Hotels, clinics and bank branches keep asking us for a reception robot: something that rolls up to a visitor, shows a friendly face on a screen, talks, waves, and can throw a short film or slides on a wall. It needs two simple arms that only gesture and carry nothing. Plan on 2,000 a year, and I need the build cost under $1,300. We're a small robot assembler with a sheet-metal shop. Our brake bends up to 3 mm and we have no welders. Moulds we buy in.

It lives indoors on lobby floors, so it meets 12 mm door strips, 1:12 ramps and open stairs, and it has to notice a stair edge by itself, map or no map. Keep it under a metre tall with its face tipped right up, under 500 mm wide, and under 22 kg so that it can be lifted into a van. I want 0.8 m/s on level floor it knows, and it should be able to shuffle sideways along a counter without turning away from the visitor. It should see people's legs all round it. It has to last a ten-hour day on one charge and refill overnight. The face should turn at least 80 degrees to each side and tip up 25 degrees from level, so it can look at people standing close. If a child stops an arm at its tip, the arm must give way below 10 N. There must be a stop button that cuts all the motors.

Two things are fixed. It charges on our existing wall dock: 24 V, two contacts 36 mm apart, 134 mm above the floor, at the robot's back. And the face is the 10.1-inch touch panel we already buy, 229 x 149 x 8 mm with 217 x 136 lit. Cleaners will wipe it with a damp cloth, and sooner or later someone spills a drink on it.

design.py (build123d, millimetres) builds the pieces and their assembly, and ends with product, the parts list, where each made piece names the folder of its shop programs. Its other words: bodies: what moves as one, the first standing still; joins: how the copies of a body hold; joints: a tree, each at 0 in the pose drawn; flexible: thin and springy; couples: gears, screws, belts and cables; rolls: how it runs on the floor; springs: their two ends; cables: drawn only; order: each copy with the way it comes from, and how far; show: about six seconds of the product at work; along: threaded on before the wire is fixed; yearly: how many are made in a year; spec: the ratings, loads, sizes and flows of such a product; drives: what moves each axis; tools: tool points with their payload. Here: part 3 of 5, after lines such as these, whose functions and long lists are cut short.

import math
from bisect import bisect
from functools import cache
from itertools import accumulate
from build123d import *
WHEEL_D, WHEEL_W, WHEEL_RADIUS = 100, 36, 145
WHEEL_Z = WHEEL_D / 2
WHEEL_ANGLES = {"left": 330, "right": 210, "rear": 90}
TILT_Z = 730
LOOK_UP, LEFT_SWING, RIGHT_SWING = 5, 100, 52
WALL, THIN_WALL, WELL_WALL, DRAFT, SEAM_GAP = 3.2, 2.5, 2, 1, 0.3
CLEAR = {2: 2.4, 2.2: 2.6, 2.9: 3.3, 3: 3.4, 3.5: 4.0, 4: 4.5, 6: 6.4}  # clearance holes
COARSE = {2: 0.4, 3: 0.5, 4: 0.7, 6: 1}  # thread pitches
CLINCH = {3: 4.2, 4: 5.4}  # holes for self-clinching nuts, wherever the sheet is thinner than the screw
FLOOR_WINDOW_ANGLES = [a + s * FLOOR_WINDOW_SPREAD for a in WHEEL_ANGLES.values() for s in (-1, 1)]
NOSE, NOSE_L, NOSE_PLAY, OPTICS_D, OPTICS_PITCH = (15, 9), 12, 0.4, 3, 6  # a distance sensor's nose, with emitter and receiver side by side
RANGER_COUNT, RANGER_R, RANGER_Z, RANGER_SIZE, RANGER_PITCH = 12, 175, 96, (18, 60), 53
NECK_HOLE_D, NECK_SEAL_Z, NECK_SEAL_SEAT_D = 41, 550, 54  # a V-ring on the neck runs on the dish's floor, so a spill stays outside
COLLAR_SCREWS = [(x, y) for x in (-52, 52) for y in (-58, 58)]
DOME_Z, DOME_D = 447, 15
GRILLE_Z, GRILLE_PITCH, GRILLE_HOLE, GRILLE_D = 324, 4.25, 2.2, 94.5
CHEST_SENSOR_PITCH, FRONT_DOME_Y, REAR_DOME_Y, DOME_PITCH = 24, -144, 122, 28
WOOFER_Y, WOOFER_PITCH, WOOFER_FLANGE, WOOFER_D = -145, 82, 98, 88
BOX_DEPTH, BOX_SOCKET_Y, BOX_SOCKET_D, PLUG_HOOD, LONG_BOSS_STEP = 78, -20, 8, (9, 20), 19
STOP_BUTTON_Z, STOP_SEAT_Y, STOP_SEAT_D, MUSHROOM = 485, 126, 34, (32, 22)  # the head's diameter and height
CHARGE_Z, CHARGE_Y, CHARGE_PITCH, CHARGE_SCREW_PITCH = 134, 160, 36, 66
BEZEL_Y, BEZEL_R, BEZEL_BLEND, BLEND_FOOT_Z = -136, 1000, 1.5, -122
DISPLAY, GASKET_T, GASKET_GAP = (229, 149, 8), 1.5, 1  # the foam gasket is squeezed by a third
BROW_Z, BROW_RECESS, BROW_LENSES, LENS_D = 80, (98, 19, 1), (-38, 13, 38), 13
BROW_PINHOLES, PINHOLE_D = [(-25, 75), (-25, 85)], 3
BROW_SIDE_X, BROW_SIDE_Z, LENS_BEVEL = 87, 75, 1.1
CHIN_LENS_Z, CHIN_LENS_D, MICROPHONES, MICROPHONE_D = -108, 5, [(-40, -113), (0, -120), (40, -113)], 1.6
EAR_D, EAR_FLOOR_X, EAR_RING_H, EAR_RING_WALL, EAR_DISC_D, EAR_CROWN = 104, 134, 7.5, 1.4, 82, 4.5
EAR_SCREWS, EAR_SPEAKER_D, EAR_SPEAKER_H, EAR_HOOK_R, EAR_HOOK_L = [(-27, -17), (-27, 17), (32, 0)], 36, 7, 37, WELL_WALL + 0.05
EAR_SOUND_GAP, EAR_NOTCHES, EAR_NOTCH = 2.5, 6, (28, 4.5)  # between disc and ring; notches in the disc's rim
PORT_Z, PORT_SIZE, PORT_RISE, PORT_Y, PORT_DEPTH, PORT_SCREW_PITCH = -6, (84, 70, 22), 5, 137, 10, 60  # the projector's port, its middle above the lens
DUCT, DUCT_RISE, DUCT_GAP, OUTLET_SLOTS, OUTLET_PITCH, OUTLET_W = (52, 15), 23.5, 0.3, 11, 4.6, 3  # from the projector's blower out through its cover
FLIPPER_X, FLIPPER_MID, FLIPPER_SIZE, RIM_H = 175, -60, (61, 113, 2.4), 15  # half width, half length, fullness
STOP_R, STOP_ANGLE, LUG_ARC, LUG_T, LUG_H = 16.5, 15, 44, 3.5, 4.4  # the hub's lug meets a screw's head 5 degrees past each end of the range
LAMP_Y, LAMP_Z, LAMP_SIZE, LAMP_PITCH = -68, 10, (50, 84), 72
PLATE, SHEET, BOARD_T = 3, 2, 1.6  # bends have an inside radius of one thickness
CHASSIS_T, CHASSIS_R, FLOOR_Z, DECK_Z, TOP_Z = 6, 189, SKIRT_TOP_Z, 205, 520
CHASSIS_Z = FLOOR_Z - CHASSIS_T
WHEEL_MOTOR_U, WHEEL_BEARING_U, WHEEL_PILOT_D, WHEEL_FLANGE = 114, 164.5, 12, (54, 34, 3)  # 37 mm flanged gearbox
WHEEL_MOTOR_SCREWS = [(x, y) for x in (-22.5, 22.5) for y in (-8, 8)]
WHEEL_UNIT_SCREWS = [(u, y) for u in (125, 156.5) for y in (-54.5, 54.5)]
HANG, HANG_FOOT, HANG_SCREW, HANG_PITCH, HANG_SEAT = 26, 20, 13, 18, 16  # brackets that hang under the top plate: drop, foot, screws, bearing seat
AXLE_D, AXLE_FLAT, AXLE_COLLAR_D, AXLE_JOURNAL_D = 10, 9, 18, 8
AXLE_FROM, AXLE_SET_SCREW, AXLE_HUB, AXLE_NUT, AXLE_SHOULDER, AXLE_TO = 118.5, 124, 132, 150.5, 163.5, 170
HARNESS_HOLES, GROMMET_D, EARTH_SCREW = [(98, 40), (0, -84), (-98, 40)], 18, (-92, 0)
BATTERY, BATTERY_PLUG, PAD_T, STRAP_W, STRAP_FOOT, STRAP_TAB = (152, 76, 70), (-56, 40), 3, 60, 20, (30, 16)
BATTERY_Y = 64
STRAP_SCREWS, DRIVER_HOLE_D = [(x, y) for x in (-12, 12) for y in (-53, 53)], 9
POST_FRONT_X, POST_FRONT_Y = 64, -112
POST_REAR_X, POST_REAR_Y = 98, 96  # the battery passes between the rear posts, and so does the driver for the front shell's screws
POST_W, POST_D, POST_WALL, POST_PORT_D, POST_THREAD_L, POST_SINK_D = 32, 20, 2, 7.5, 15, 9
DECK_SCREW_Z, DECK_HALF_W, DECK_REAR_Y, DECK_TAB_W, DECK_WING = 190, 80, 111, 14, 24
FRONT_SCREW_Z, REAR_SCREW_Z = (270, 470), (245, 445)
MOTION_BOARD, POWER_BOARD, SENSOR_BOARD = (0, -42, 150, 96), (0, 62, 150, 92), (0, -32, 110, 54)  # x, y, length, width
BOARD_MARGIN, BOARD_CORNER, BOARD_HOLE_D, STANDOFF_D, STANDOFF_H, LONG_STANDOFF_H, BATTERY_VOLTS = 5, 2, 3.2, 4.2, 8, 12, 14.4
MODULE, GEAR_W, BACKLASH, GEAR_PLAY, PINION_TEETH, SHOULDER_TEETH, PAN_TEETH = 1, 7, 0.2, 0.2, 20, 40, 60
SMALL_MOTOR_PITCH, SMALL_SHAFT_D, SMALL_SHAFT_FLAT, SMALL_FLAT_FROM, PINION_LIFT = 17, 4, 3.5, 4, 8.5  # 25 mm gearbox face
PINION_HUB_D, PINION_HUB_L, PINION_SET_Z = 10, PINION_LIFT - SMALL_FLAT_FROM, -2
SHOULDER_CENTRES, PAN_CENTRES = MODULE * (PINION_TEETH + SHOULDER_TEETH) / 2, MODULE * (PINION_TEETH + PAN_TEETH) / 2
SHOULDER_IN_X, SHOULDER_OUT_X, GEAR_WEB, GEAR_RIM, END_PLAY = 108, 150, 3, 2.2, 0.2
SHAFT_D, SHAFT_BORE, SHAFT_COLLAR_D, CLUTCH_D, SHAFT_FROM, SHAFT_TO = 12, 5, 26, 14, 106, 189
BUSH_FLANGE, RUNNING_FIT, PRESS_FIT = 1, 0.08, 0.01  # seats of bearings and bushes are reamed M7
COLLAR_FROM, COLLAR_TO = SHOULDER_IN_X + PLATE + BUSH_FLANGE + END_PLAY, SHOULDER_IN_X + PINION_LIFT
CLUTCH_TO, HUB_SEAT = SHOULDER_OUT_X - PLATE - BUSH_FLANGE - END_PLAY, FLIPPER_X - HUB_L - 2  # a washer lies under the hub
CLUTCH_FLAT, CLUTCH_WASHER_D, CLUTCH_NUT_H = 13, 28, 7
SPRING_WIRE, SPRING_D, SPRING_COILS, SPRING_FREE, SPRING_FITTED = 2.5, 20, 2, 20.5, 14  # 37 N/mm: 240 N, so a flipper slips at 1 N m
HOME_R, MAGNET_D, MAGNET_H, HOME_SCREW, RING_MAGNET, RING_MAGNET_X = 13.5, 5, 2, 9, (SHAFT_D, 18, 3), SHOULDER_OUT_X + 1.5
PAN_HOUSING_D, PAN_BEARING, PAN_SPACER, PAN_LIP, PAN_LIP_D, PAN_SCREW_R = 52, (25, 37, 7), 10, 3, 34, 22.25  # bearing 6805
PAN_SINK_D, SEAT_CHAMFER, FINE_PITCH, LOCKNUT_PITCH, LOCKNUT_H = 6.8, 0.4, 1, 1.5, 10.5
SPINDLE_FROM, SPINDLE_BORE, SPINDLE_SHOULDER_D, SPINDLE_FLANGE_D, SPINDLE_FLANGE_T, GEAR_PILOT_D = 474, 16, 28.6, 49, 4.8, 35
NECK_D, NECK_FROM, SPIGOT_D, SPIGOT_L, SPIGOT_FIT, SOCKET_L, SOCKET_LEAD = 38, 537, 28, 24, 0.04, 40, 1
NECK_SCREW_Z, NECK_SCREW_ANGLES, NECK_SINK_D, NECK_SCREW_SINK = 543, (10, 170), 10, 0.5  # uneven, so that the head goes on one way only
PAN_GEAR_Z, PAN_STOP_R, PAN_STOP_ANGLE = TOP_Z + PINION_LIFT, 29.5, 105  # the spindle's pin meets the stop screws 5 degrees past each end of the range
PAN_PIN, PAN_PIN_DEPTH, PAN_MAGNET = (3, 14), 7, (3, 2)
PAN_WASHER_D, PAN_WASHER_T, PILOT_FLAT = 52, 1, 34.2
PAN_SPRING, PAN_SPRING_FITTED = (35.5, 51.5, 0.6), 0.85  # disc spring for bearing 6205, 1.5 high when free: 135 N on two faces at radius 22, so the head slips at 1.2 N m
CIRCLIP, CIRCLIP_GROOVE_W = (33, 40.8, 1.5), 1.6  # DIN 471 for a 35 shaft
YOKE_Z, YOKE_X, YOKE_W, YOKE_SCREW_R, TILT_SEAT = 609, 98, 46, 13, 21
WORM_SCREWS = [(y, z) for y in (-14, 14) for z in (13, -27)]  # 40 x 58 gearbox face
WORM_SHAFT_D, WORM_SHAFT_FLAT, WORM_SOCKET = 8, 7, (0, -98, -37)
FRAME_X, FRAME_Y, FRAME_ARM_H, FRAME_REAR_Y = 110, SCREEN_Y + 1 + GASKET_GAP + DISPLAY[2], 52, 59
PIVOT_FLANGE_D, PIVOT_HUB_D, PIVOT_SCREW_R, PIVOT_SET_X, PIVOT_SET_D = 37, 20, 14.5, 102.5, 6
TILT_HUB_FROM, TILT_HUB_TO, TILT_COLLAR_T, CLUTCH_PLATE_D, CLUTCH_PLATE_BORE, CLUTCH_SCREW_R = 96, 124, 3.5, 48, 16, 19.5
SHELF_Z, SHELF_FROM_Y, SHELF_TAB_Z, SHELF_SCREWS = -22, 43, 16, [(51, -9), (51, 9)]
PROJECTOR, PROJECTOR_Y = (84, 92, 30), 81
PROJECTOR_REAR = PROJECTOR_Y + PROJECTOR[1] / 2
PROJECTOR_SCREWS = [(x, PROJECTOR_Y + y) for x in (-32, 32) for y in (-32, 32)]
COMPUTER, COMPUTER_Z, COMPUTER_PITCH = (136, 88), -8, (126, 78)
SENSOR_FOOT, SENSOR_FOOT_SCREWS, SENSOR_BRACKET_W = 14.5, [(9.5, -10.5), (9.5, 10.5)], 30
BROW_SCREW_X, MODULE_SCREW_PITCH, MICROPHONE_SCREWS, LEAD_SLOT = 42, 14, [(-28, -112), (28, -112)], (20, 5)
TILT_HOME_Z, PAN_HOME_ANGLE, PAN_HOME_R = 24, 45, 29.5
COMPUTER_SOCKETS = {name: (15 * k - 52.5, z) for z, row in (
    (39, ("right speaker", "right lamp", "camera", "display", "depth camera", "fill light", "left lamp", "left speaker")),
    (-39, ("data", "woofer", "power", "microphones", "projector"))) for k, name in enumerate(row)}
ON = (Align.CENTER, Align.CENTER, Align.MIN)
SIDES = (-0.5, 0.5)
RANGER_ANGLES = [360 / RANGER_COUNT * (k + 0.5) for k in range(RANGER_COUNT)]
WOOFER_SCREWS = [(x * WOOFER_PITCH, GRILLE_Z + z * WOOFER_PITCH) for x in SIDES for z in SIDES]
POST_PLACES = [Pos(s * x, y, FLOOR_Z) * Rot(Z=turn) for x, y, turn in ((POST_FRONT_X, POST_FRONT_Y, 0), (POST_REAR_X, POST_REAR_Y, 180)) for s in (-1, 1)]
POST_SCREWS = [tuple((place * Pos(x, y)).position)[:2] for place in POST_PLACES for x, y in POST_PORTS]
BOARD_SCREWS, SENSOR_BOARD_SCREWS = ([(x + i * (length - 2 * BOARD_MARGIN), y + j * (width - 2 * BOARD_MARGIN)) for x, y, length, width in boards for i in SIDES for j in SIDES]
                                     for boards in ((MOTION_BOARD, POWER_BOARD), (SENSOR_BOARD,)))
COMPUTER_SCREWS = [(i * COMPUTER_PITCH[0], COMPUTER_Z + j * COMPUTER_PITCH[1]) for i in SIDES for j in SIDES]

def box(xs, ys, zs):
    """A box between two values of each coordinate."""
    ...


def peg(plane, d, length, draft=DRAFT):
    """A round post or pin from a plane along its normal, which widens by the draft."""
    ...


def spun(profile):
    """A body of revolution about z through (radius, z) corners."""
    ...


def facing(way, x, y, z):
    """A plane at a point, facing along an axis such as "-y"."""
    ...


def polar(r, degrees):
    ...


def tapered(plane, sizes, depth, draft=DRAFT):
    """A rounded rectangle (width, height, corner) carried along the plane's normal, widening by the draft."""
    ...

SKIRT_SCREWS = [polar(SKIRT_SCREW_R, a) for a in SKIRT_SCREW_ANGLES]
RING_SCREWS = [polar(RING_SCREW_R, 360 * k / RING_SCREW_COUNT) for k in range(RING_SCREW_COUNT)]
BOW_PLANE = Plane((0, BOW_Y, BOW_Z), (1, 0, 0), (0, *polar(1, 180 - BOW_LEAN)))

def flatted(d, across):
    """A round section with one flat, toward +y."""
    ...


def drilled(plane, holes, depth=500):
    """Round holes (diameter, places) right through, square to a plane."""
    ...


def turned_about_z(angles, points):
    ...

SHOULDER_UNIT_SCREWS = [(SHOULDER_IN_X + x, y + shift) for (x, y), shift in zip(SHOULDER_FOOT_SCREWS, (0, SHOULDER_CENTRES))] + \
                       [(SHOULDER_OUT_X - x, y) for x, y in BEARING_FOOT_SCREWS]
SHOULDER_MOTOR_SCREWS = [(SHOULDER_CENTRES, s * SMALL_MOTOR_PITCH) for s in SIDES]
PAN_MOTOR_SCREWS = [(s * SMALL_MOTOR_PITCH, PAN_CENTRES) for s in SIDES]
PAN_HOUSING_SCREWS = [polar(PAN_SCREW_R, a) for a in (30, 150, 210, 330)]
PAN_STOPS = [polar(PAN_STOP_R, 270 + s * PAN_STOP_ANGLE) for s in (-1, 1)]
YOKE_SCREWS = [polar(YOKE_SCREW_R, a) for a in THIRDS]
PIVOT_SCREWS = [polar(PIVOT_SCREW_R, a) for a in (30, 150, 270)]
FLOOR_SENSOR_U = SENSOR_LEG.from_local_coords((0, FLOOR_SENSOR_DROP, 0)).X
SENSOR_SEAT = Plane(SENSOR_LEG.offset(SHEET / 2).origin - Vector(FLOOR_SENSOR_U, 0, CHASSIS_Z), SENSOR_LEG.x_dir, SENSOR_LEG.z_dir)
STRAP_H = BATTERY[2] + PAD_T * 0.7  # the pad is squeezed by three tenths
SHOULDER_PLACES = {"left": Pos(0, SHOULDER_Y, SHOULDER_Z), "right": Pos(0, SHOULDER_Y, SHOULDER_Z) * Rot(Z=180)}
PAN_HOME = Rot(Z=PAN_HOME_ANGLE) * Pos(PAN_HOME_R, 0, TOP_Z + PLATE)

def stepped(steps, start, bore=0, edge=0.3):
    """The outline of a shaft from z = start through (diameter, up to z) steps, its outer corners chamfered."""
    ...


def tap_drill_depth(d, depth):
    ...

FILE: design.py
def blind_hole(d, depth, drill_d, drill_depth):
    """A tapped or reamed hole from z = 0, and the drill's hole and point beyond it."""
    return spun([(0, 0), (d / 2, 0), (d / 2, depth), (drill_d / 2, depth), (drill_d / 2, drill_depth), (0, drill_depth + 0.3 * drill_d)])


def drill_hole(d, depth):
    return spun([(0, 0), (d / 2, 0), (d / 2, depth), (0, depth + 0.3 * d)])


def tapped(plane, d, depth):
    return plane * blind_hole(d, depth, d - COARSE[d], tap_drill_depth(d, depth))


AXLE_STEPS = [(AXLE_COLLAR_D, AXLE_HUB), (AXLE_D, AXLE_SHOULDER), (AXLE_JOURNAL_D, AXLE_TO)]
AXLE_BORE_D, AXLE_BORE_L, AXLE_THREAD = 6, 12, (AXLE_NUT - 2, AXLE_SHOULDER)

def make_wheel_axle():
    """Along z, measured from the middle of the base. A set screw holds it on the gearbox's flatted shaft; a flat drives the wheel."""
    with BuildPart() as axle:
        add(spun(stepped(AXLE_STEPS, AXLE_FROM)))
        add(Pos(Z=AXLE_FROM) * blind_hole(AXLE_BORE_D, AXLE_BORE_L, AXLE_BORE_D - 0.15, AXLE_BORE_L + 0.6), mode=Mode.SUBTRACT)
        with Locations((0, AXLE_FLAT - AXLE_D / 2, AXLE_HUB)):
            Box(AXLE_D, AXLE_D / 2, AXLE_SHOULDER - AXLE_HUB, align=(Align.CENTER, Align.MIN, Align.MIN), mode=Mode.SUBTRACT)
        add(peg(facing("y", 0, 0, AXLE_SET_SCREW), 4, AXLE_COLLAR_D, 0), mode=Mode.SUBTRACT)
    return axle.part


SHAFT_STEPS = [(SHAFT_D - RUNNING_FIT, COLLAR_FROM), (SHAFT_COLLAR_D, COLLAR_TO), (CLUTCH_D, CLUTCH_TO), (SHAFT_D - RUNNING_FIT, HUB_SEAT), (AXLE_D, SHAFT_TO)]
CLUTCH_THREAD, HUB_THREAD = (CLUTCH_TO - 14, CLUTCH_TO), (FLIPPER_X - 1, SHAFT_TO)
SHAFT_FLATS = [(AXLE_D, AXLE_FLAT, HUB_SEAT, SHAFT_TO), (CLUTCH_D, CLUTCH_FLAT, COLLAR_TO + GEAR_WEB - 0.5, CLUTCH_TO)]


def flat_cut(d, across, start, end):
    """What the mill takes off a diameter, toward +y."""
    return box((-d / 2, d / 2), (across - d / 2, d), (start, end))


def make_shoulder_shaft():
    """Along z, measured from the middle of the torso. The gear is pressed against its collar as a slip clutch; the lamp's lead runs in its bore."""
    with BuildPart() as shaft:
        add(spun(stepped(SHAFT_STEPS, SHAFT_FROM, SHAFT_BORE)))
        add([flat_cut(*flat) for flat in SHAFT_FLATS], mode=Mode.SUBTRACT)
    return shaft.part


PAN_SEAT_L = 2 * PAN_BEARING[2] + PAN_SPACER
PAN_HOUSING_PROFILE = stepped([(PAN_HOUSING_D, 0)], -PAN_SEAT_L - PAN_LIP, PAN_LIP_D)[:-1] + \
    [(PAN_BEARING[1] / 2 + SEAT_CHAMFER, 0), (PAN_BEARING[1] / 2, -SEAT_CHAMFER), (PAN_BEARING[1] / 2, -PAN_SEAT_L), (PAN_LIP_D / 2, -PAN_SEAT_L)]
HOUSING_THREAD_L, NECK_THREAD_L = 7, 9


def make_pan_housing():
    """Both 6805 bearings and their spacer go in from the top; the top plate shuts them in."""
    with BuildPart() as housing:
        add(spun(PAN_HOUSING_PROFILE))
        add([tapped(facing("-z", x, y, 0), 3, HOUSING_THREAD_L) for x, y in PAN_HOUSING_SCREWS], mode=Mode.SUBTRACT)
    return housing.part


SPINDLE_STEPS = [(PAN_BEARING[0], TOP_Z), (SPINDLE_SHOULDER_D, PAN_GEAR_Z - SPINDLE_FLANGE_T), (SPINDLE_FLANGE_D, PAN_GEAR_Z), (GEAR_PILOT_D, NECK_FROM),
                 (SPIGOT_D - SPIGOT_FIT, NECK_FROM + SPIGOT_L)]
SPINDLE_PROFILE = stepped(SPINDLE_STEPS, SPINDLE_FROM, SPINDLE_BORE, 0.5)
SPINDLE_THREAD = (SPINDLE_FROM, TOP_Z - PAN_SEAT_L - PAN_SPACER + 3)
NECK_SCREW_PLANES = [Plane((*polar(NECK_D / 2, a), NECK_SCREW_Z), (0, 0, 1), (*polar(-1, a), 0)) for a in NECK_SCREW_ANGLES]  # facing inward
PAN_PIN_PLANE, PAN_MAGNET_PLANE = (Plane((*polar(SPINDLE_FLANGE_D / 2, a), PAN_GEAR_Z - SPINDLE_FLANGE_T / 2), (0, 0, 1), (*polar(-1, a), 0)) for a in (270, PAN_HOME_ANGLE))
PAN_WASHER_Z = PAN_GEAR_Z + GEAR_WEB
CIRCLIP_Z = PAN_WASHER_Z + PAN_WASHER_T + PAN_SPRING_FITTED
CIRCLIP_GROOVE = (CIRCLIP_Z + CIRCLIP[2] - CIRCLIP_GROOVE_W, CIRCLIP_Z + CIRCLIP[2])
SPINDLE_FLAT = (GEAR_PILOT_D, PILOT_FLAT, PAN_WASHER_Z - 0.5, NECK_FROM)
PAN_PIN_DRILL, PAN_MAGNET_DRILL = (PAN_PIN[0], PAN_PIN_DEPTH), (PAN_MAGNET[0] + 0.1, PAN_MAGNET[1])  # diameter, depth


def make_pan_spindle():
    """Measured from the floor. Its foot has the M25 x 1.5 thread of a GUK 5 locknut; a pin spanner in the spigot's holes holds it while that is tightened.

    The pan gear slips on its flange; stop pin and home magnet sit in the flange's rim, so a slip neither winds up the cables nor loses home.
    """
    with BuildPart() as spindle:
        add(spun(SPINDLE_PROFILE))
        add([ring(CIRCLIP[0], SPINDLE_FLANGE_D, CIRCLIP_GROOVE_W, CIRCLIP_GROOVE[0]), flat_cut(*SPINDLE_FLAT)], mode=Mode.SUBTRACT)
        add([PAN_PIN_PLANE * drill_hole(*PAN_PIN_DRILL), PAN_MAGNET_PLANE * drill_hole(*PAN_MAGNET_DRILL)], mode=Mode.SUBTRACT)
        add([peg(plane, 4, NECK_D / 2 - 5, 0) for plane in NECK_SCREW_PLANES], mode=Mode.SUBTRACT)
    return spindle.part


NECK_SOCKET = [(SPINDLE_BORE / 2, NECK_FROM + SOCKET_L), (SPIGOT_D / 2, NECK_FROM + SOCKET_L), (SPIGOT_D / 2, NECK_FROM + SOCKET_LEAD), (SPIGOT_D / 2 + SOCKET_LEAD, NECK_FROM)]
NECK_OUTSIDE = stepped([(NECK_D, YOKE_Z)], NECK_FROM, SPINDLE_BORE, 0.5)


def make_neck():
    """Measured from the floor. The head is built up on it, and then set on the spindle's spigot."""
    with BuildPart() as neck:
        add(spun(NECK_OUTSIDE[1:] + NECK_SOCKET))
        add([tapped(facing("-z", x, y, YOKE_Z), 4, NECK_THREAD_L) for x, y in YOKE_SCREWS], mode=Mode.SUBTRACT)
        for plane in NECK_SCREW_PLANES:
            add([peg(plane, CLEAR[4], NECK_D / 4, 0), peg(plane, NECK_SINK_D, NECK_SINK_D / 2 - 1, -45)], mode=Mode.SUBTRACT)
    return neck.part


OUTER_SPACER_BORE = PAN_LIP_D - 0.5
OUTER_SPACER = stepped([(PAN_BEARING[1] - 0.2, PAN_SPACER)], 0, OUTER_SPACER_BORE, 0.2)
INNER_SPACER = stepped([(SPINDLE_SHOULDER_D, 1.5), (OUTER_SPACER_BORE - 0.6, PAN_SPACER - 1.5), (SPINDLE_SHOULDER_D, PAN_SPACER)], 0, PAN_BEARING[0] + 0.2, 0.2)


def ring(bore, outside, width, z=0.0):
    with BuildPart() as tube:
        with BuildSketch(Plane.XY.offset(z)):
            Circle(outside / 2)
            Circle(bore / 2, mode=Mode.SUBTRACT)
        extrude(amount=width)
    return tube.part


def make_inner_spacer():
    """Its land keeps it in the middle of the outer spacer until the spindle comes."""
    return spun(INNER_SPACER)


def make_outer_spacer():
    return spun(OUTER_SPACER)


def make_clutch_spring():
    return ring(SPRING_D - 2 * SPRING_WIRE, SPRING_D, SPRING_FITTED)


TILT_BEARING_TO = YOKE_X + 1  # the face of the flanged bearing F6801
PIVOT_FROM = TILT_BEARING_TO - 5
PIVOT_STEPS = [(12, TILT_BEARING_TO), (14.6, TILT_BEARING_TO + 1), (PIVOT_HUB_D, FRAME_X), (PIVOT_FLANGE_D, FRAME_X + PLATE)]


def make_tilt_pivot():
    """Along z, measured from the middle of the head. It carries the head's right side."""
    with BuildPart() as pivot:
        add(spun(stepped(PIVOT_STEPS, PIVOT_FROM, WORM_SHAFT_D)))
        add(drilled(Plane.XY.offset(FRAME_X + PLATE), [(CLEAR[3], PIVOT_SCREWS)], PLATE), mode=Mode.SUBTRACT)
    return pivot.part


TILT_JOURNAL_TO = FRAME_X + SHEET - 0.4
TILT_HUB_STEPS = [(PIVOT_HUB_D, FRAME_X - TILT_COLLAR_T), (CLUTCH_WASHER_D, FRAME_X), (CLUTCH_PLATE_BORE - RUNNING_FIT, TILT_JOURNAL_TO), (CLUTCH_D, TILT_HUB_TO)]
TILT_HUB_BORE_L, TILT_HUB_THREAD, TILT_HUB_FLAT = 12, (FRAME_X + 2 * SHEET, TILT_HUB_TO), (CLUTCH_D, CLUTCH_FLAT, TILT_JOURNAL_TO, TILT_HUB_TO)


def make_tilt_hub():
    """Along z, measured from the middle of the head. The worm gearbox's own bearings carry it, and with it the head's left side."""
    with BuildPart() as hub:
        add(spun(stepped(TILT_HUB_STEPS, TILT_HUB_FROM)))
        add(Pos(Z=TILT_HUB_FROM) * blind_hole(WORM_SHAFT_D, TILT_HUB_BORE_L, WORM_SHAFT_D - 0.2, TILT_HUB_BORE_L + 0.6), mode=Mode.SUBTRACT)
        add([flat_cut(*TILT_HUB_FLAT), peg(facing("y", 0, 0, PIVOT_SET_X), PIVOT_SET_D, PIVOT_HUB_D, 0)], mode=Mode.SUBTRACT)
    return hub.part


def gear_outline(teeth):
    """Involute teeth of 20 degrees, one of them on +x."""
    pitch = MODULE * teeth / 2
    base, tip, root = pitch * math.cos(math.radians(20)), pitch + MODULE, pitch - 1.25 * MODULE
    involute = lambda r: math.tan(a := math.acos(min(base / r, 1))) - a
    half = lambda r: math.degrees((math.pi * MODULE / 2 - BACKLASH / 2) / (2 * pitch) + involute(pitch) - involute(r))
    with BuildSketch() as outline:
        with BuildLine():
            for turn in (360 * k / teeth for k in range(teeth)):
                flank = lambda side: [polar(r, turn + side * half(r)) for r in (root, pitch, tip)]
                ThreePointArc(*flank(-1))
                Line(flank(-1)[2], flank(1)[2])
                ThreePointArc(*flank(1))
                Line(flank(1)[0], polar(root, turn + 360 / teeth - half(root)))
        make_face()
    return outline.sketch


def gear_pocket(teeth):
    """Cores the gear out down to its web."""
    return peg(facing("z", 0, 0, GEAR_WEB), MODULE * (teeth - 2.5) - 2 * GEAR_RIM, GEAR_W)


def pinion_bore():
    return flatted(SMALL_SHAFT_D + 0.06, SMALL_SHAFT_FLAT + 0.06)


def make_pinion():
    """Its hub stops where the shaft's flat ends, and a set screw holds it there. With that undone it slides off, and lays the motor's screws bare."""
    with BuildPart() as pinion:
        extrude(gear_outline(PINION_TEETH), GEAR_W)
        Cylinder(PINION_HUB_D / 2, PINION_HUB_L, align=(Align.CENTER, Align.CENTER, Align.MAX))
        extrude(pinion_bore(), GEAR_W, both=True, mode=Mode.SUBTRACT)
        add(peg(facing("y", 0, 0, PINION_SET_Z), 3, PINION_HUB_D, 0), mode=Mode.SUBTRACT)
    return pinion.part


def clutch_gear(teeth, seat):
    """It runs loose on its seat, and its web is the clutch's lining."""
    with BuildPart() as gear:
        extrude(gear_outline(teeth), GEAR_W)
        add(gear_pocket(teeth), mode=Mode.SUBTRACT)
        Cylinder((seat + GEAR_PLAY) / 2, GEAR_W, align=ON, mode=Mode.SUBTRACT)
    return gear.part


def make_shoulder_gear():
    return clutch_gear(SHOULDER_TEETH, CLUTCH_D)


def make_pan_gear():
    return clutch_gear(PAN_TEETH, GEAR_PILOT_D)


def board(length, width, holes):
    with BuildPart() as laminate:
        with BuildSketch():
            RectangleRounded(length, width, BOARD_CORNER)
            with Locations(holes):
                Circle(BOARD_HOLE_D / 2, mode=Mode.SUBTRACT)
        extrude(amount=BOARD_T)
    return laminate.part


def corner_holes(length, width):
    return [(i * (length - 2 * BOARD_MARGIN), j * (width - 2 * BOARD_MARGIN)) for i in SIDES for j in SIDES]


LAMP_HOLES, RANGER_HOLES = [(0, s * LAMP_PITCH) for s in SIDES], [(0, s * RANGER_PITCH) for s in SIDES]


def make_motion_board():
    return board(*MOTION_BOARD[2:], corner_holes(*MOTION_BOARD[2:]))


def make_power_board():
    return board(*POWER_BOARD[2:], corner_holes(*POWER_BOARD[2:]))


def make_sensor_board():
    return board(*SENSOR_BOARD[2:], corner_holes(*SENSOR_BOARD[2:]))


def make_lamp_board():
    return board(*LAMP_SIZE, LAMP_HOLES)


def make_ranger_board():
    return board(*RANGER_SIZE, RANGER_HOLES)


# ================================================================ bought units, to their catalogue sizes
def block(size, at=(0, 0, 0)):
    """A box that stands on a point."""
    return Solid.make_box(*size, Plane((at[0] - size[0] / 2, at[1] - size[1] / 2, at[2])))


def rod(d, z0, z1, x=0.0, y=0.0):
    return Solid.make_cylinder(d / 2, z1 - z0, Plane((x, y, z0)))


def unit(bodies, hollows=()):
    with BuildPart() as whole:
        add(list(bodies))
        if hollows:
            add(list(hollows), mode=Mode.SUBTRACT)
    return whole.part


WHEEL_HUB = (AXLE_HUB - WHEEL_RADIUS, AXLE_NUT - WHEEL_RADIUS)


def make_omni_wheel():
    """Two rows of six barrel rollers in one carrier."""
    roller_r, span = 8.5, 17
    centre, row = WHEEL_D / 2 - roller_r, WHEEL_W / 2 - roller_r
    end = polar(WHEEL_D / 2, span)
    with BuildPart() as roller:
        with BuildSketch():
            with BuildLine():
                ThreePointArc((end[0], -end[1]), (WHEEL_D / 2, 0), end)
                Polyline(end, (centre, end[1]), (centre, -end[1]), (end[0], -end[1]))
            make_face()
        revolve(axis=Axis((centre, 0, 0), (0, 1, 0)))
    with BuildPart() as wheel:
        Cylinder(centre - 2, 2 * -WHEEL_HUB[0])
        for z, turn in ((row, 0), (-row, 30)):
            with Locations((0, 0, z)), PolarLocations(0, 6, turn):
                add(roller.part)
            with Locations((0, 0, z * 0.9)), PolarLocations(centre - 1, 6, turn + 30):
                Box(13, 8, 11)
        add([rod(26, WHEEL_HUB[1], WHEEL_W), rod(AXLE_D + 1, WHEEL_HUB[0], WHEEL_HUB[0] + 0.5)], mode=Mode.SUBTRACT)
        extrude(flatted(AXLE_D + 0.05, AXLE_FLAT + 0.05), WHEEL_W, both=True, mode=Mode.SUBTRACT)
    return wheel.part


def flatted_shaft(d, across, start, flat_from, end):
    return unit([rod(d, start, end)], [block((d, d, end), (0, across, flat_from))])


def make_wheel_motor():
    """Its flange's face is z = 0; behind it gearbox, motor, encoder and socket."""
    return unit([rod(37, -26, 0), block(WHEEL_FLANGE, (0, 0, -WHEEL_FLANGE[2])), rod(WHEEL_PILOT_D - 0.03, 0, 3), rod(36, -83, -26), rod(30, -95, -83), block((14, 6, 8), (0, -16, -94))],
                [rod(6.1, -6, 3), *(rod(CLEAR[3], -WHEEL_FLANGE[2], 0, x, y) for x, y in WHEEL_MOTOR_SCREWS)])


def make_wheel_motor_shaft():
    return flatted_shaft(6, 5.5, -6, 4, 16)


def make_small_motor():
    return unit([rod(25, -23, 0), rod(7, 0, 2.5), rod(24.4, -54, -23), rod(22, -62, -54), block((12, 6, 6), (0, -12, -61))],
                [rod(SMALL_SHAFT_D + 0.1, -5, 2.5), *(rod(3, -5, 0, s * SMALL_MOTOR_PITCH) for s in SIDES)])


def make_small_motor_shaft():
    return flatted_shaft(SMALL_SHAFT_D, SMALL_SHAFT_FLAT, -5, SMALL_FLAT_FROM, PINION_LIFT + GEAR_W)


def make_worm_motor():
    """z = 0 is the face of its four pads; the motor hangs toward -y."""
    can = lambda d, y, length: peg(facing("-y", 0, y, -19), d, length, 0)
    return unit([block((40, 58, 34), (0, -8, -36)), *(rod(8, -2, 0, x, y) for x, y in WORM_SCREWS), can(31, -37, 57), can(28, -94, 8), block((12, 6, 6), WORM_SOCKET)],
                [rod(WORM_SHAFT_D + 0.1, -12, 0), *(rod(4, -8, 0, x, y) for x, y in WORM_SCREWS)])


def make_worm_motor_shaft():
    return flatted_shaft(WORM_SHAFT_D, WORM_SHAFT_FLAT, -12, 3, 12.5)


def race(bore, outside, width, z=0.0):
    """A bearing's ring, its edges broken."""
    with BuildPart() as race_ring:
        add(ring(bore, outside, width, z))
        chamfer(race_ring.edges().filter_by(GeomType.CIRCLE), 0.2)
    return race_ring.part


def make_flanged_outer(size):
    """The outer ring of a flanged ball bearing (bore, outside, width); the flange lies below z = 0."""
    bore, outside, width = size
    gap = bore + (outside - bore) * 0.32
    return unit([race(gap + 0.2, outside, width, -1), ring(gap + 0.2, outside + 2, 1, -1)])


def make_flanged_inner(size):
    bore, outside, width = size
    return race(bore, bore + (outside - bore) * 0.32, width, -1)


def make_pan_bearing_inner():
    return race(PAN_BEARING[0], 28.8, PAN_BEARING[2])


def make_pan_bearing_outer():
    return race(29, *PAN_BEARING[1:])


def make_bush():
    return unit([ring(SHAFT_D, HANG_SEAT, PLATE + 1), ring(SHAFT_D, HANG_SEAT + 4, BUSH_FLANGE, -BUSH_FLANGE)])


def make_cable_bush():
    return unit([ring(SPINDLE_BORE - 2, SPINDLE_BORE, PLATE, -PLATE), ring(SPINDLE_BORE - 2, SPINDLE_BORE + 1.6, 1.5)])


def make_locknut():
    return unit([ring(PAN_BEARING[0], 40, LOCKNUT_H)], [Rot(Z=a) * block((5, 5, LOCKNUT_H), (20, 0, 0)) for a in (0, 90, 180, 270)])


def make_battery():
    with BuildPart() as pack:
        Box(*BATTERY, align=ON)
        fillet(pack.edges().filter_by(Axis.Z), 8)
        add(block((20, 8, 9), (BATTERY_PLUG[0], BATTERY[1] / 2 + 3, BATTERY_PLUG[1] - 4.5)))
    return pack.part


def make_grommet(hole, bore, wall):
    """Its tapered lip is pushed through the wall."""
    r = hole / 2
    return spun([(bore / 2, -2), (r - 0.4, -2), (r + 0.8, -0.4), (r + 0.8, 0), (r, 0), (r, wall), (r + 2, wall), (r + 2, wall + 1.5), (bore / 2, wall + 1.5)])


def make_neck_seal():
    """A V-ring, stretched on the neck; its lip runs on z = 0."""
    r = NECK_D / 2 - 0.3
    return spun([(r, 2.5), (r + 4.5, -0.2), (r + 5, -0.2), (r + 5, 0.6), (r + 1.8, 3), (r + 5, 3), (r + 5, 7), (r, 7)])


def make_disc_spring(size, fitted):
    """As it is squeezed; its inner edge stands on z = 0."""
    inner, outer, thick = size[0] / 2, size[1] / 2, size[2]
    return spun([(inner, 0), (inner + 0.6, 0), (outer, fitted - thick), (outer, fitted), (outer - 0.6, fitted), (inner, thick)])


def make_circlip():
    """As it sits in its groove, with its gap and lugs toward -y."""
    lug_r, lugs = CIRCLIP[0] / 2 + 2.8, (258, 282)
    return unit([ring(*CIRCLIP), *(rod(5.4, 0, CIRCLIP[2], *polar(lug_r, a)) for a in lugs)],
                [box((-1.5, 1.5), (0, -CIRCLIP[1]), (0, CIRCLIP[2])), *(rod(2.5, 0, CIRCLIP[2], *polar(lug_r, a)) for a in lugs)])


def make_spring_pin(d, length):
    """3.3 across when free; as it is squeezed in its drilled hole."""
    return unit([spun(stepped([(d + 0.04, length)], 0, d * 0.6))], [block((d, 0.2, length), (d / 2, 0, 0))])


def make_home_sensor():
    """The Hall switches and the angle sensors have one outline. It senses 2 mm from its -x end; its threaded insert and its lead are toward +x."""
    return unit([block((18, 7, 3), (5, 0, 0))], [rod(3, 0, 3, HOME_SCREW)])


def make_distance_sensor():
    """Its board lies below z = 0, its two lenses look along +z from the nose's end, its socket is on the back."""
    return unit([block((SENSOR_BRACKET_W, 17, BOARD_T), (0, -3.5, -BOARD_T)), tapered(Plane.XY, (*NOSE, NOSE[1] / 2), NOSE_L, 0), block((10, 6, 3), (0, -8, -BOARD_T - 3))],
                [hole for s in SIDES for hole in (rod(2.4, -BOARD_T, 0, s * CHEST_SENSOR_PITCH), rod(OPTICS_D - 0.6, NOSE_L - 0.2, NOSE_L, s * OPTICS_PITCH))])


def make_presence_sensor():
    lens = Solid.make_sphere(DOME_D / 2, Plane((0, 0, 9)), angle1=0)
    return unit([block((34, 22, BOARD_T), (0, 0, -BOARD_T)), rod(DOME_D, 0, 9), lens, block((8, 5, 5), (0, -7, -BOARD_T - 5))],
                [rod(2.4, -BOARD_T, 0, s * DOME_PITCH) for s in SIDES])


def make_woofer():
    """Its flange's front is z = 0, and basket and magnet lie toward +z."""
    with BuildPart() as woofer:
        add(tapered(Plane.XY, (WOOFER_FLANGE, WOOFER_FLANGE, 8), THIN_WALL, 0))
        add(spun([(0, 0), (WOOFER_D / 2 - 1, 0), (WOOFER_D / 2 - 1, 6), (26, 26), (32, 26), (32, 42), (0, 42)]))
        add(spun([(0, 0), (WOOFER_D / 2 - 5, 0), (12, 19), (0, 14)]), mode=Mode.SUBTRACT)
        add([rod(CLEAR[3.5], 0, THIN_WALL, x, z - GRILLE_Z) for x, z in WOOFER_SCREWS], mode=Mode.SUBTRACT)
    return woofer.part


def make_panel_socket():
    """For a 5.5 x 2.1 plug; its flange lies on z = 0."""
    return unit([rod(10, 0, 2), rod(BOX_SOCKET_D, -8, 0), rod(6.5, -13, -8)], [rod(5.5, -8, 2)])


def make_barrel_plug():
    """Its hood passes the neck's bore beside the other leads."""
    return unit([rod(5.5, -9.5, 0), peg(Plane.XY, *PLUG_HOOD, -2)])


def make_ear_speaker():
    return spun([(0, 0), (EAR_SPEAKER_D / 2, 0), (EAR_SPEAKER_D / 2, EAR_SPEAKER_H), (EAR_SPEAKER_D / 2 - 2, EAR_SPEAKER_H), (5, 4), (0, 5)])


def make_ear_lamp():
    return ring(EAR_DISC_D + 2 * EAR_SOUND_GAP + 3.6, EAR_D - 3.8, 2.5)


def make_rocker_switch():
    with BuildPart() as switch:
        add([block((19, 12.7, 11), (0, 0, -11)), block((21, 15, 2)), block((7.8, 4.8, 6.1), (0, 0, -17.1))])
        with BuildSketch(Plane.XZ):
            Polygon((-8.3, 2), (8.3, 2), (8.3, 5.1), (-8.3, 3), align=None)
        extrude(amount=5, both=True)
    return switch.part


def make_stop_button():
    r, top = MUSHROOM[0] / 2, MUSHROOM[1]
    with BuildPart() as button:
        add(spun([(0, -30), (7, -30), (7, -12), (8, -12), (8, 0), (10, 0), (10, 7), (7, 7), (7, top - 9), (r, top - 9), (r, top), (0, top)]))
        fillet(button.edges().sort_by(Axis.Z)[-1], 6)
    return button.part


def make_charge_contacts():
    return unit([block((CHARGE_SCREW_PITCH + 10, 14, 3), (0, 0, -3)), *(rod(10, 0, 19, s * CHARGE_PITCH) for s in SIDES), block((12, 8, 6), (0, 0, -9))],
                [rod(CLEAR[2.9], -3, 0, s * CHARGE_SCREW_PITCH) for s in SIDES])


def make_display():
    return unit([block(DISPLAY)])


def lens_barrel(d, length, x=0.0):
    return Pos(x, 0) * spun([(0, 0), (d / 2, 0), (d / 2, length), (d * 0.36, length), (d * 0.3, length - 0.7), (0, length - 0.3)])


def make_depth_camera():
    """Cameras stand with their backs on z = 0 and look along +z."""
    reach = FRAME_Y - BEZEL_Y - BROW_RECESS[2] - 0.6
    return unit([block((96, 16, 17)), *(lens_barrel(LENS_D, reach, x) for x in BROW_LENSES), block((7, 16, 3), (BROW_PINHOLES[0][0], 0, 17))],
                [rod(3, 0, 6, x) for x in (-BROW_SCREW_X, BROW_SCREW_X)])


def make_brow_module():
    """The camera on one side of the brow and the fill light on the other have one outline."""
    reach = FRAME_Y - BEZEL_Y - BROW_SIDE_X ** 2 / (2 * BEZEL_R) - 0.7
    return unit([block((22, LENS_D + 0.4, 10)), lens_barrel(LENS_D, reach)], [rod(3, 0, 6, s * MODULE_SCREW_PITCH) for s in SIDES])


def make_microphone_bar():
    """Each microphone's boot reaches the back of its hole in the bezel."""
    boot = lambda d, x, z, start: rod(d, start, FRAME_Y - BEZEL_Y - THIN_WALL - (abs(x) + 2) ** 2 / (2 * BEZEL_R), x, z - CHIN_LENS_Z)
    return unit([block((92, 18, 10), (0, -5.5, 0)), lens_barrel(CHIN_LENS_D, FRAME_Y - BEZEL_Y - 0.4), *(boot(4, x, z, 10) for x, z in MICROPHONES)],
                [*(rod(3, 0, 6, x, z - CHIN_LENS_Z) for x, z in MICROPHONE_SCREWS), *(boot(MICROPHONE_D, x, z, 17) for x, z in MICROPHONES)])


def make_computer():
    fins = [block((2, 40, 9), (x, 0, BOARD_T + 3)) for x in range(-18, 19, 6)]
    size = lambda name: (6, 4, 6) if name.startswith(("left", "right")) else (8, 5, 6) if name == "woofer" else (12, 7, 6)  # two poles: 1.25 pitch for the ears, 2 for the woofer
    sockets = [block(size(name), (-x, y, BOARD_T)) for name, (x, y) in COMPUTER_SOCKETS.items()]
    return unit([block((*COMPUTER, BOARD_T)), block((40, 40, 3), (0, 0, BOARD_T)), *fins, *sockets], [rod(3.2, 0, BOARD_T, x, z - COMPUTER_Z) for x, z in COMPUTER_SCREWS])


def make_projector():
    """It stands on z = 0 and throws toward +y. The blower on top draws from above and blows through the heat sink, toward +y too."""
    half, lens_z = PROJECTOR[1] / 2, PORT_Z - SHELF_Z - SHEET
    top, blower_y, high = PROJECTOR[2], -2, DUCT[1] - 1
    cooler = block((DUCT[0] + 2, 74, DUCT[1] + 1), (0, half - 37, top))
    air = [rod(DUCT[0] - 4, top + 1, top + high, 0, blower_y) - rod(22, top, top + high - 2, 0, blower_y), rod(34, top + high, top + DUCT[1] + 1, 0, blower_y),
           *(box((x - 1.8, x + 1.8), (blower_y + 8, half), (top + 1, top + high)) for x in (OUTLET_PITCH * (k - 4) for k in range(9)))]
    return unit([block(PROJECTOR), peg(facing("y", 0, half, lens_z), 20, PORT_Y + PORT_DEPTH - WELL_WALL - PROJECTOR_REAR, 0), cooler - air, block((20, 6, 8), (0, -half - 3, 12))],
                [*(rod(3, 0, 6, x, y - PROJECTOR_Y) for x, y in PROJECTOR_SCREWS), *(peg(facing("-y", s * PORT_SCREW_PITCH, half, lens_z), 3, 8, 0) for s in SIDES)])


# ================================================================ standard parts
@cache
def make_screw(name):
    """ISO7045, ISO4762, ISO10642, ISO4026 and TAPPING screws by their names; the head bears on z = 0."""
    kind, size = name.split()
    d, length = map(float, size.lstrip("M").split("x"))
    r, tip = d / 2, [(0, -length), (d * 0.385, -length), (d / 2, d * 0.12 - length)]
    if kind == "ISO4026":
        body, socket = spun([*tip, (r, 0), (0, 0)]), (r, max(-2.3, -0.4 * length))
    elif kind == "ISO10642":
        body, socket = spun([*tip, (r, -0.62 * d), (1.12 * d, 0), (0, 0)]), ({3: 2, 4: 2.5}[d], -0.37 * d)
    elif kind == "ISO4762":
        head_r = {4: 3.5, 6: 5}[d]
        body, socket = spun([*tip, (r, 0), (head_r, 0), (head_r, 0.9 * d), (0.9 * head_r, d), (0, d)]), ({4: 3, 6: 5}[d], 0.45 * d)
    else:
        head_d, head_h = {2: (4, 1.6), 2.2: (4.2, 1.83), 2.9: (5.5, 2.41), 3: (5.6, 2.4), 3.5: (6.6, 2.9), 4: (8, 3.1)}[d]
        tip = [(0, -length), (d * 0.1, -length), (r, d * 0.8 - length)] if kind == "TAPPING" else tip
        return unit([spun([*tip, (r, 0), (head_d / 2, 0), (head_d / 2, head_h * 0.55), (head_d * 0.32, head_h), (0, head_h)])],
                    [block(size, (0, 0, head_h * 0.45)) for size in ((d * 0.9, d * 0.22, head_h), (d * 0.22, d * 0.9, head_h))])
    with BuildPart() as screw:
        add(body)
        with BuildSketch(Plane.XY.offset(socket[1])):
            RegularPolygon(socket[0] / 2, 6, major_radius=False)
        extrude(amount=d, mode=Mode.SUBTRACT)
    return screw.part


def make_nut(d, across, height):
    with BuildPart() as nut:
        with BuildSketch():
            RegularPolygon(across / 2, 6, major_radius=False)
        extrude(amount=height)
        edge = across * 0.06
        add(spun([(d / 2, 0), (across / 2, 0), (across * 0.58, edge), (across * 0.58, height - edge), (across / 2, height), (d / 2, height)]), mode=Mode.INTERSECT)
    return nut.part


def make_locking_nut(d, across, height, overall):
    """ISO10511: a nut with a nylon insert on top."""
    return unit([make_nut(d, across, height), spun([(d / 2, height), (0.47 * across, height), (0.4 * across, overall), (d / 2, overall)])])


def make_clinch_nut(d, outside, height):
    return unit([ring(d, outside, height), ring(d, CLINCH[d], 0.9, -0.9)])


# ================================================================ where each copy goes, in the order of assembly
PLACES, BODIES, JOINS, ORDER = {}, {"frame": []}, [], []
OUT, IN, UP, DOWN = (0, 0, 1), (0, 0, -1), (0, 1, 0), (0, -1, 0)  # ways in a copy's own frame


def copy_of(piece, place, body="frame"):
    PLACES.setdefault(piece, []).append(place)
    BODIES.setdefault(body, []).append(name := f"{piece}-{len(PLACES[piece])}")
    return name


def toward(place, way):
    return [round(v, 4) for v in (place * Pos(way)).position - place.position]

def put(steps, piece, places, way=OUT, travel=30, body="frame", join=None):
    """Places copies of a piece, in one step where they come the same way; they come from the way given in their own frame. join: (copy, kind)."""
    names = []
    for place in places if isinstance(places, list) else [places]:
        names.append(copy_of(piece, place, body))
        if len(names) > 1 and steps[-1]["from"] == toward(place, way):
            steps[-1]["put"].append(names[-1])
        else:
            steps.append({"put": [names[-1]], "from": toward(place, way), "travel": travel})
        if join:
            JOINS.append([names[-1], *join])
    return names if isinstance(places, list) else names[0]


def put_pair(steps, fixed, moving, place, way=OUT, travel=30):
    """Places the two parts (piece, place, body) of a bought unit in one step."""
    names = [copy_of(*fixed), copy_of(*moving)]
    steps.append({"put": names, "from": toward(place, way), "travel": travel})
    return names


def put_group(steps, name, group, place, way, travel):
    steps += [{"group": name, "steps": group}, {"put": [f"@{name}"], "from": toward(place, way), "travel": travel}]


def along_x(x=0.0, y=0.0, z=0.0, side=1):
    """A frame that looks along x (or -x) with its own y up; ahead() and astern() look along -y and y."""
    return Location(Plane((x * side, y, z), (0, side, 0), (side, 0, 0)))


def ahead(x, y, z):
    return Location(Plane((x, y, z), (1, 0, 0), (0, -1, 0)))


def astern(x, y, z):
    return Location(Plane((x, y, z), (-1, 0, 0), (0, 1, 0)))


def above(points, z):
    return [Pos(x, y, z) for x, y in points]


def below(points, z):
    return [Pos(x, y, z) * Rot(X=180) for x, y in points]


def from_behind(place, pitch, depth):
    """The two screws that hold a module of this thickness to its bosses."""
    return [place * Pos(s * pitch, 0, -depth) * Rot(X=180) for s in SIDES]


def put_sensor(steps, piece, place, body="frame"):
    """A home or angle sensor; its screw comes through the plate from behind."""
    put(steps, piece, place, body=body)
    put(steps, "Screw M3x6", place * Pos(HOME_SCREW, 0, -PLATE) * Rot(X=180), body=body)


def put_pinion(steps, shaft, body):
    """On a small motor's shaft, with the set screw on its flat."""
    pinion = put(steps, "Pinion", shaft * Pos(Z=PINION_LIFT), body=body)
    put(steps, "Set screw M3", shaft * Pos(0, SMALL_SHAFT_FLAT - SMALL_SHAFT_D / 2 + 3, PINION_LIFT + PINION_SET_Z) * Rot(X=-90), travel=10, body=body)
    return pinion


def put_distance_sensor(steps, place, way):
    """With its gasket stuck on its nose."""
    group = []
    sensor = put(group, "Distance sensor", place)
    put(group, "Sensor gasket", place * Pos(Z=NOSE_L), join=(sensor, "glue"))
    put_group(steps, sensor.lower(), group, place, way, 20)


def from_web(points):
    return [HEAD * astern(x, FRAME_Y + SHEET, z) for x, z in points]


HERE = Location()
HEAD = Pos(0, 0, TILT_Z) * Rot(X=-LOOK_UP)
NECK = Pos(0, 0, TILT_Z)
MOTORS, MESHES, TYRES, FLIPPERS = {}, {}, {}, {}
MESH_TURN = Rot(Z=180 / PINION_TEETH)  # a gap of the pinion faces a tooth of its gear

# ---- chassis with front posts, wheel units, floor sensors and their board
chassis = put(ORDER, "Chassis", Pos(Z=CHASSIS_Z))
put(ORDER, "Long standoff", above(SENSOR_BOARD_SCREWS, CHASSIS_Z), IN, join=(chassis, "press"))
put(ORDER, "Post", POST_PLACES[:2], travel=40)
put(ORDER, "Countersunk screw M4x16", below(POST_SCREWS[:4], CHASSIS_Z))
for side, angle in WHEEL_ANGLES.items():
    body, frame, steps, wheel = f"{side} wheel", Rot(Z=angle) * Pos(Z=WHEEL_Z), [], []
    axle_line = frame * along_x() * Rot(Z=180)  # flats and set screw look down
    face, seat = axle_line * Pos(Z=WHEEL_MOTOR_U), frame * along_x(-WHEEL_BEARING_U - PLATE, side=-1)
    bracket = put(steps, "Motor bracket", frame * Pos(X=WHEEL_MOTOR_U))
    axle = put(wheel, "Wheel axle", axle_line, body=body)
    TYRES[body] = put(wheel, "Omni wheel", axle_line * Pos(Z=WHEEL_RADIUS), travel=60, body=body)
    put(wheel, "Locking nut M10", axle_line * Pos(Z=AXLE_NUT), body=body)
    put_group(steps, body, wheel, HERE, IN, 80)
    rings = put_pair(steps, ("Wheel bearing outer", seat), ("Wheel bearing inner", seat, body), seat, IN)
    JOINS += [[rings[0], bracket, "press"], [rings[1], axle, "press"]]
    MOTORS[body] = put_pair(steps, ("Wheel motor", face), ("Wheel motor shaft", face, body), face, IN)
    put(steps, "Screw M3x6", [face * at for at in below(WHEEL_MOTOR_SCREWS, -WHEEL_FLANGE[2])], travel=15)
    put(steps, "Set screw M4", axle_line * Pos(0, 8.5, AXLE_SET_SCREW) * Rot(X=-90), body=body)
    put_group(ORDER, f"{side} wheel unit", steps, HERE, IN, 80)
    put(ORDER, "Screw M4x8", below(turned_about_z([angle], WHEEL_UNIT_SCREWS), CHASSIS_Z - PLATE))
FLOOR_SENSORS = []
for k, angle in enumerate(FLOOR_WINDOW_ANGLES, 1):
    steps, foot = [], Rot(Z=angle) * Pos(FLOOR_SENSOR_U, 0, CHASSIS_Z)
    FLOOR_SENSORS.append(sensor := foot * Location(SENSOR_SEAT.offset(BOARD_T)))
    put(steps, "Sensor bracket", foot)
    put_distance_sensor(steps, sensor, OUT)
    put(steps, "Screw M2x4", [sensor * Pos(X=s * CHEST_SENSOR_PITCH) for s in SIDES], travel=10)
    put_group(ORDER, f"floor sensor {k}", steps, HERE, IN, 40)
    put(ORDER, "Screw M3x6", [foot * at for at in below(SENSOR_FOOT_SCREWS, -SHEET)])
put(ORDER, "Grommet", above(HARNESS_HOLES, CHASSIS_Z), join=(chassis, "snap"))
SENSORS = Pos(*SENSOR_BOARD[:2], CHASSIS_Z + LONG_STANDOFF_H)
put(ORDER, "Sensor board", SENSORS)
put(ORDER, "Screw M3x6", above(SENSOR_BOARD_SCREWS, CHASSIS_Z + LONG_STANDOFF_H + BOARD_T) + above([EARTH_SCREW], FLOOR_Z))

# ---- the deck with its boards, and the rear posts
steps = []
deck = put(steps, "Deck", Pos(Z=DECK_Z))
put(steps, "Clinch nut M4", [turn(s * x, y, DECK_SCREW_Z) for turn, x, y in ((astern, POST_FRONT_X, POST_FRONT_Y + POST_WALL + SHEET), (ahead, POST_REAR_X, POST_REAR_Y - POST_WALL - SHEET))
                             for s in (-1, 1)], travel=10, join=(deck, "press"))
put(steps, "Standoff", above(BOARD_SCREWS, DECK_Z), IN, join=(deck, "press"))
BOARD_Z = DECK_Z + STANDOFF_H
MOTION, POWER = Pos(*MOTION_BOARD[:2], BOARD_Z), Pos(*POWER_BOARD[:2], BOARD_Z)
put(steps, "Motion board", MOTION)
put(steps, "Power board", POWER)
put(steps, "Screw M3x6", above(BOARD_SCREWS, BOARD_Z + BOARD_T))
put_group(ORDER, "deck", steps, HERE, UP, 60)
put(ORDER, "Screw M4x8", [ahead(s * POST_FRONT_X, POST_FRONT_Y, DECK_SCREW_Z) for s in (-1, 1)])
for k, place in enumerate(POST_PLACES[2:], 1):
    steps = []
    post = put(steps, "Post", place)
    put(steps, "Clinch nut M4", [place * astern(0, POST_WALL, z - FLOOR_Z) for z in REAR_SCREW_Z], join=(post, "press"))
    put_group(ORDER, f"rear post {k}", steps, place, DOWN, 100)
put(ORDER, "Countersunk screw M4x16", below(POST_SCREWS[4:], CHASSIS_Z))
put(ORDER, "Screw M4x8", [astern(s * POST_REAR_X, POST_REAR_Y, DECK_SCREW_Z) for s in (-1, 1)])

# ---- skirt, ring with the rangers, and band
steps = []
skirt = put(steps, "Skirt", HERE)
put(steps, "Floor window", [Rot(Z=a) for a in FLOOR_WINDOW_ANGLES], travel=60, join=(skirt, "glue"))
put_group(ORDER, "skirt", steps, HERE, IN, 90)
put(ORDER, "Screw M4x8", below(SKIRT_SCREWS, CHASSIS_Z - WELL_WALL), travel=60)
steps = []
put(steps, "Base ring", HERE)
RANGERS = [Rot(Z=a) * Pos(RANGER_R, 0, RANGER_Z) for a in RANGER_ANGLES]
for ranger, place in zip(put(steps, "Ranger board", RANGERS), RANGERS):
    put(steps, "Ranger boot", place, join=(ranger, "glue"))
put(steps, "Tapping screw 2.9x9.5", [ranger * Pos(x, y, BOARD_T) for ranger in RANGERS for x, y in RANGER_HOLES])
put_group(ORDER, "ranger ring", steps, HERE, OUT, 460)
put(ORDER, "Screw M3x8", above(RING_SCREWS, FLOOR_Z + THIN_WALL))
put(ORDER, "Sensor band", HERE, travel=450)

# ---- battery; with the rear shell off it lifts over the band and comes out between the rear posts
PACK, steps = Pos(0, BATTERY_Y, FLOOR_Z), []
strap = put(steps, "Battery strap", PACK)
put(steps, "Battery pad", PACK * Pos(Z=STRAP_H - PAD_T), IN, 80, join=(strap, "glue"))
put(steps, "Battery", PACK, IN, 80)
ORDER += [{"group": "battery", "steps": steps}, {"put": ["@battery"], "path": [[0, 0, 44], [0, 220, 0]]}]
put(ORDER, "Screw M3x8", [PACK * at for at in above(STRAP_SCREWS, SHEET)])

# ---- top plate with the pan drive
top, steps = [], []
top_plate = put(top, "Top plate", Pos(Z=TOP_Z))
put(top, "Clinch nut M3", below(COLLAR_SCREWS, TOP_Z), join=(top_plate, "press"))
put(steps, "Pan housing", Pos(Z=TOP_Z))
lower, upper = Pos(Z=TOP_Z - PAN_SEAT_L), Pos(Z=TOP_Z - PAN_BEARING[2])
put_pair(steps, ("Pan bearing outer", lower), ("Pan bearing inner", lower, "neck"), HERE)
put(steps, "Outer spacer", lower * Pos(Z=PAN_BEARING[2]))
put(steps, "Inner spacer", lower * Pos(Z=PAN_BEARING[2]), body="neck")
put_pair(steps, ("Pan bearing outer", upper), ("Pan bearing inner", upper, "neck"), HERE)
put_group(top, "pan housing", steps, HERE, IN, 30)
put(top, "Countersunk screw M3x8", above(PAN_HOUSING_SCREWS, TOP_Z + PLATE))
put(top, "Stop screw", above(PAN_STOPS, TOP_Z + PLATE))
put_sensor(top, "Home sensor", PAN_HOME)
steps = []
spindle = put(steps, "Pan spindle", HERE, body="neck")
put(steps, "Stop pin", Location(PAN_PIN_PLANE.offset(PAN_PIN_DEPTH - PAN_PIN[1])), IN, body="neck", join=(spindle, "press"))
put(steps, "Pan magnet", Location(PAN_MAGNET_PLANE), IN, body="neck", join=(spindle, "glue"))
pan_gear = put(steps, "Pan gear", Pos(Z=PAN_GEAR_Z), travel=50, body="neck")
put(steps, "Pan washer", Pos(Z=PAN_WASHER_Z), travel=50, body="neck")
put(steps, "Pan spring", Pos(Z=CIRCLIP_Z) * Rot(X=180), IN, 50, "neck")
put(steps, "Circlip", Pos(Z=CIRCLIP_Z), travel=50, body="neck", join=(spindle, "snap"))
put_group(top, "spindle", steps, HERE, OUT, 70)
put(top, "Inner spacer", lower * Pos(Z=-PAN_SPACER), IN, body="neck")
put(top, "Locknut", lower * Pos(Z=-PAN_SPACER - LOCKNUT_H), IN, body="neck")
PAN_MOTOR = Pos(0, PAN_CENTRES, TOP_Z)
MOTORS["pan"] = put_pair(top, ("Small motor", PAN_MOTOR * Rot(Z=180)), ("Small motor shaft", PAN_MOTOR * MESH_TURN, "pan pinion"), HERE, IN)
put(top, "Screw M3x6", above(PAN_MOTOR_SCREWS, TOP_Z + PLATE))
MESHES["pan"] = [put_pinion(top, PAN_MOTOR * MESH_TURN, "pan pinion"), pan_gear]

# ---- shoulder drives, hung under the top plate
SHOULDER_MOTORS, ANGLE_SENSORS, SPRINGS = {}, {}, []
for side, swing in (("left", -LEFT_SWING), ("right", RIGHT_SWING)):
    body, frame, steps, clutch, outer = f"{side} flipper", SHOULDER_PLACES[side], [], [], []
    shaft_line = frame * along_x()
    FLIPPERS[side] = shaft_line * Rot(Z=swing) * Pos(Z=FLIPPER_X)
    face = shaft_line * Pos(SHOULDER_CENTRES, 0, SHOULDER_IN_X)
    SHOULDER_MOTORS[side] = face * Rot(Z=math.copysign(90, swing))  # its socket looks forward
    motor_shaft = face * MESH_TURN * Rot(Z=-90)  # its flat looks away from the gear
    bracket = put(steps, "Shoulder bracket", frame * Pos(X=SHOULDER_IN_X))
    put(steps, "Bush", frame * along_x(-SHOULDER_IN_X - PLATE, side=-1), IN, join=(bracket, "press"))
    MOTORS[body] = put_pair(steps, ("Small motor", SHOULDER_MOTORS[side]), ("Small motor shaft", motor_shaft, f"{side} pinion"), face, IN)
    put(steps, "Screw M3x6", [shaft_line * Pos(x, y, SHOULDER_IN_X + PLATE) for x, y in SHOULDER_MOTOR_SCREWS])
    turned, seat = shaft_line * Rot(Z=swing), COLLAR_TO + GEAR_WEB + SHEET
    shaft = put(clutch, "Shoulder shaft", turned, body=body)
    gear = put(clutch, "Shoulder gear", shaft_line * Pos(Z=COLLAR_TO), travel=80, body=body)
    _, spring, _ = (put(clutch, piece, turned * Pos(Z=z), travel=80, body=body)
                    for piece, z in (("Clutch washer", seat - SHEET), ("Clutch spring", seat), ("Nut M14", seat + SPRING_FITTED)))
    SPRINGS.append({"copy": spring, **{end: [body, [round(v, 2) for v in (turned * Pos(Z=z)).position]] for end, z in (("from", seat), ("to", seat + SPRING_FITTED))}})
    put_group(steps, f"{side} clutch", clutch, shaft_line, OUT, 30)
    MESHES[body] = [put_pinion(steps, motor_shaft, f"{side} pinion"), gear]
    hanging = frame * Pos(X=SHOULDER_OUT_X) * Rot(Z=180)
    bracket = put(outer, "Bearing bracket", hanging)
    put(outer, "Bush", shaft_line * Pos(Z=SHOULDER_OUT_X - PLATE), IN, join=(bracket, "press"))
    ANGLE_SENSORS[side] = hanging * Location(Plane((0, 0, HOME_R), (0, 1, 0), (-1, 0, 0)))
    put_sensor(outer, "Angle sensor", ANGLE_SENSORS[side])
    stop = shaft_line * Pos(*polar(STOP_R, STOP_ANGLE if side == "left" else 180 - STOP_ANGLE), SHOULDER_OUT_X)
    put(outer, "Flipper stop screw", stop)
    put(outer, "Nut M6", stop * Pos(Z=-PLATE) * Rot(X=180))
    put_group(steps, f"{side} outer bush", outer, shaft_line, OUT, 60)
    put(steps, "Ring magnet", turned * Pos(Z=RING_MAGNET_X), travel=50, body=body, join=(shaft, "glue"))
    put_group(top, f"{side} shoulder", steps, HERE, IN, 70)
    put(top, "Screw M3x6", [frame * Pos(x, y, HANG + PLATE) for x, y in SHOULDER_UNIT_SCREWS])
put_group(ORDER, "top plate", top, HERE, OUT, 80)
put(ORDER, "Screw M4x16", above(POST_SCREWS, TOP_Z + PLATE))

# ---- collar
steps = []
collar = put(steps, "Collar", HERE)
put(steps, "Bow tie", Location(BOW_PLANE), join=(collar, "glue"))
put_group(ORDER, "collar", steps, HERE, OUT, 110)
put(ORDER, "Screw M3x8", above(COLLAR_SCREWS, TOP_Z + PLATE + WELL_WALL), travel=70)

# ---- yoke with the tilt drive; it and the head are built up on the neck, on the bench
bench, steps = [], []
neck = put(bench, "Neck", HERE, body="neck")
put(bench, "Neck seal", Pos(Z=NECK_SEAL_Z), IN, body="neck", join=(neck, "press"))
yoke = put(steps, "Yoke", NECK, body="neck")
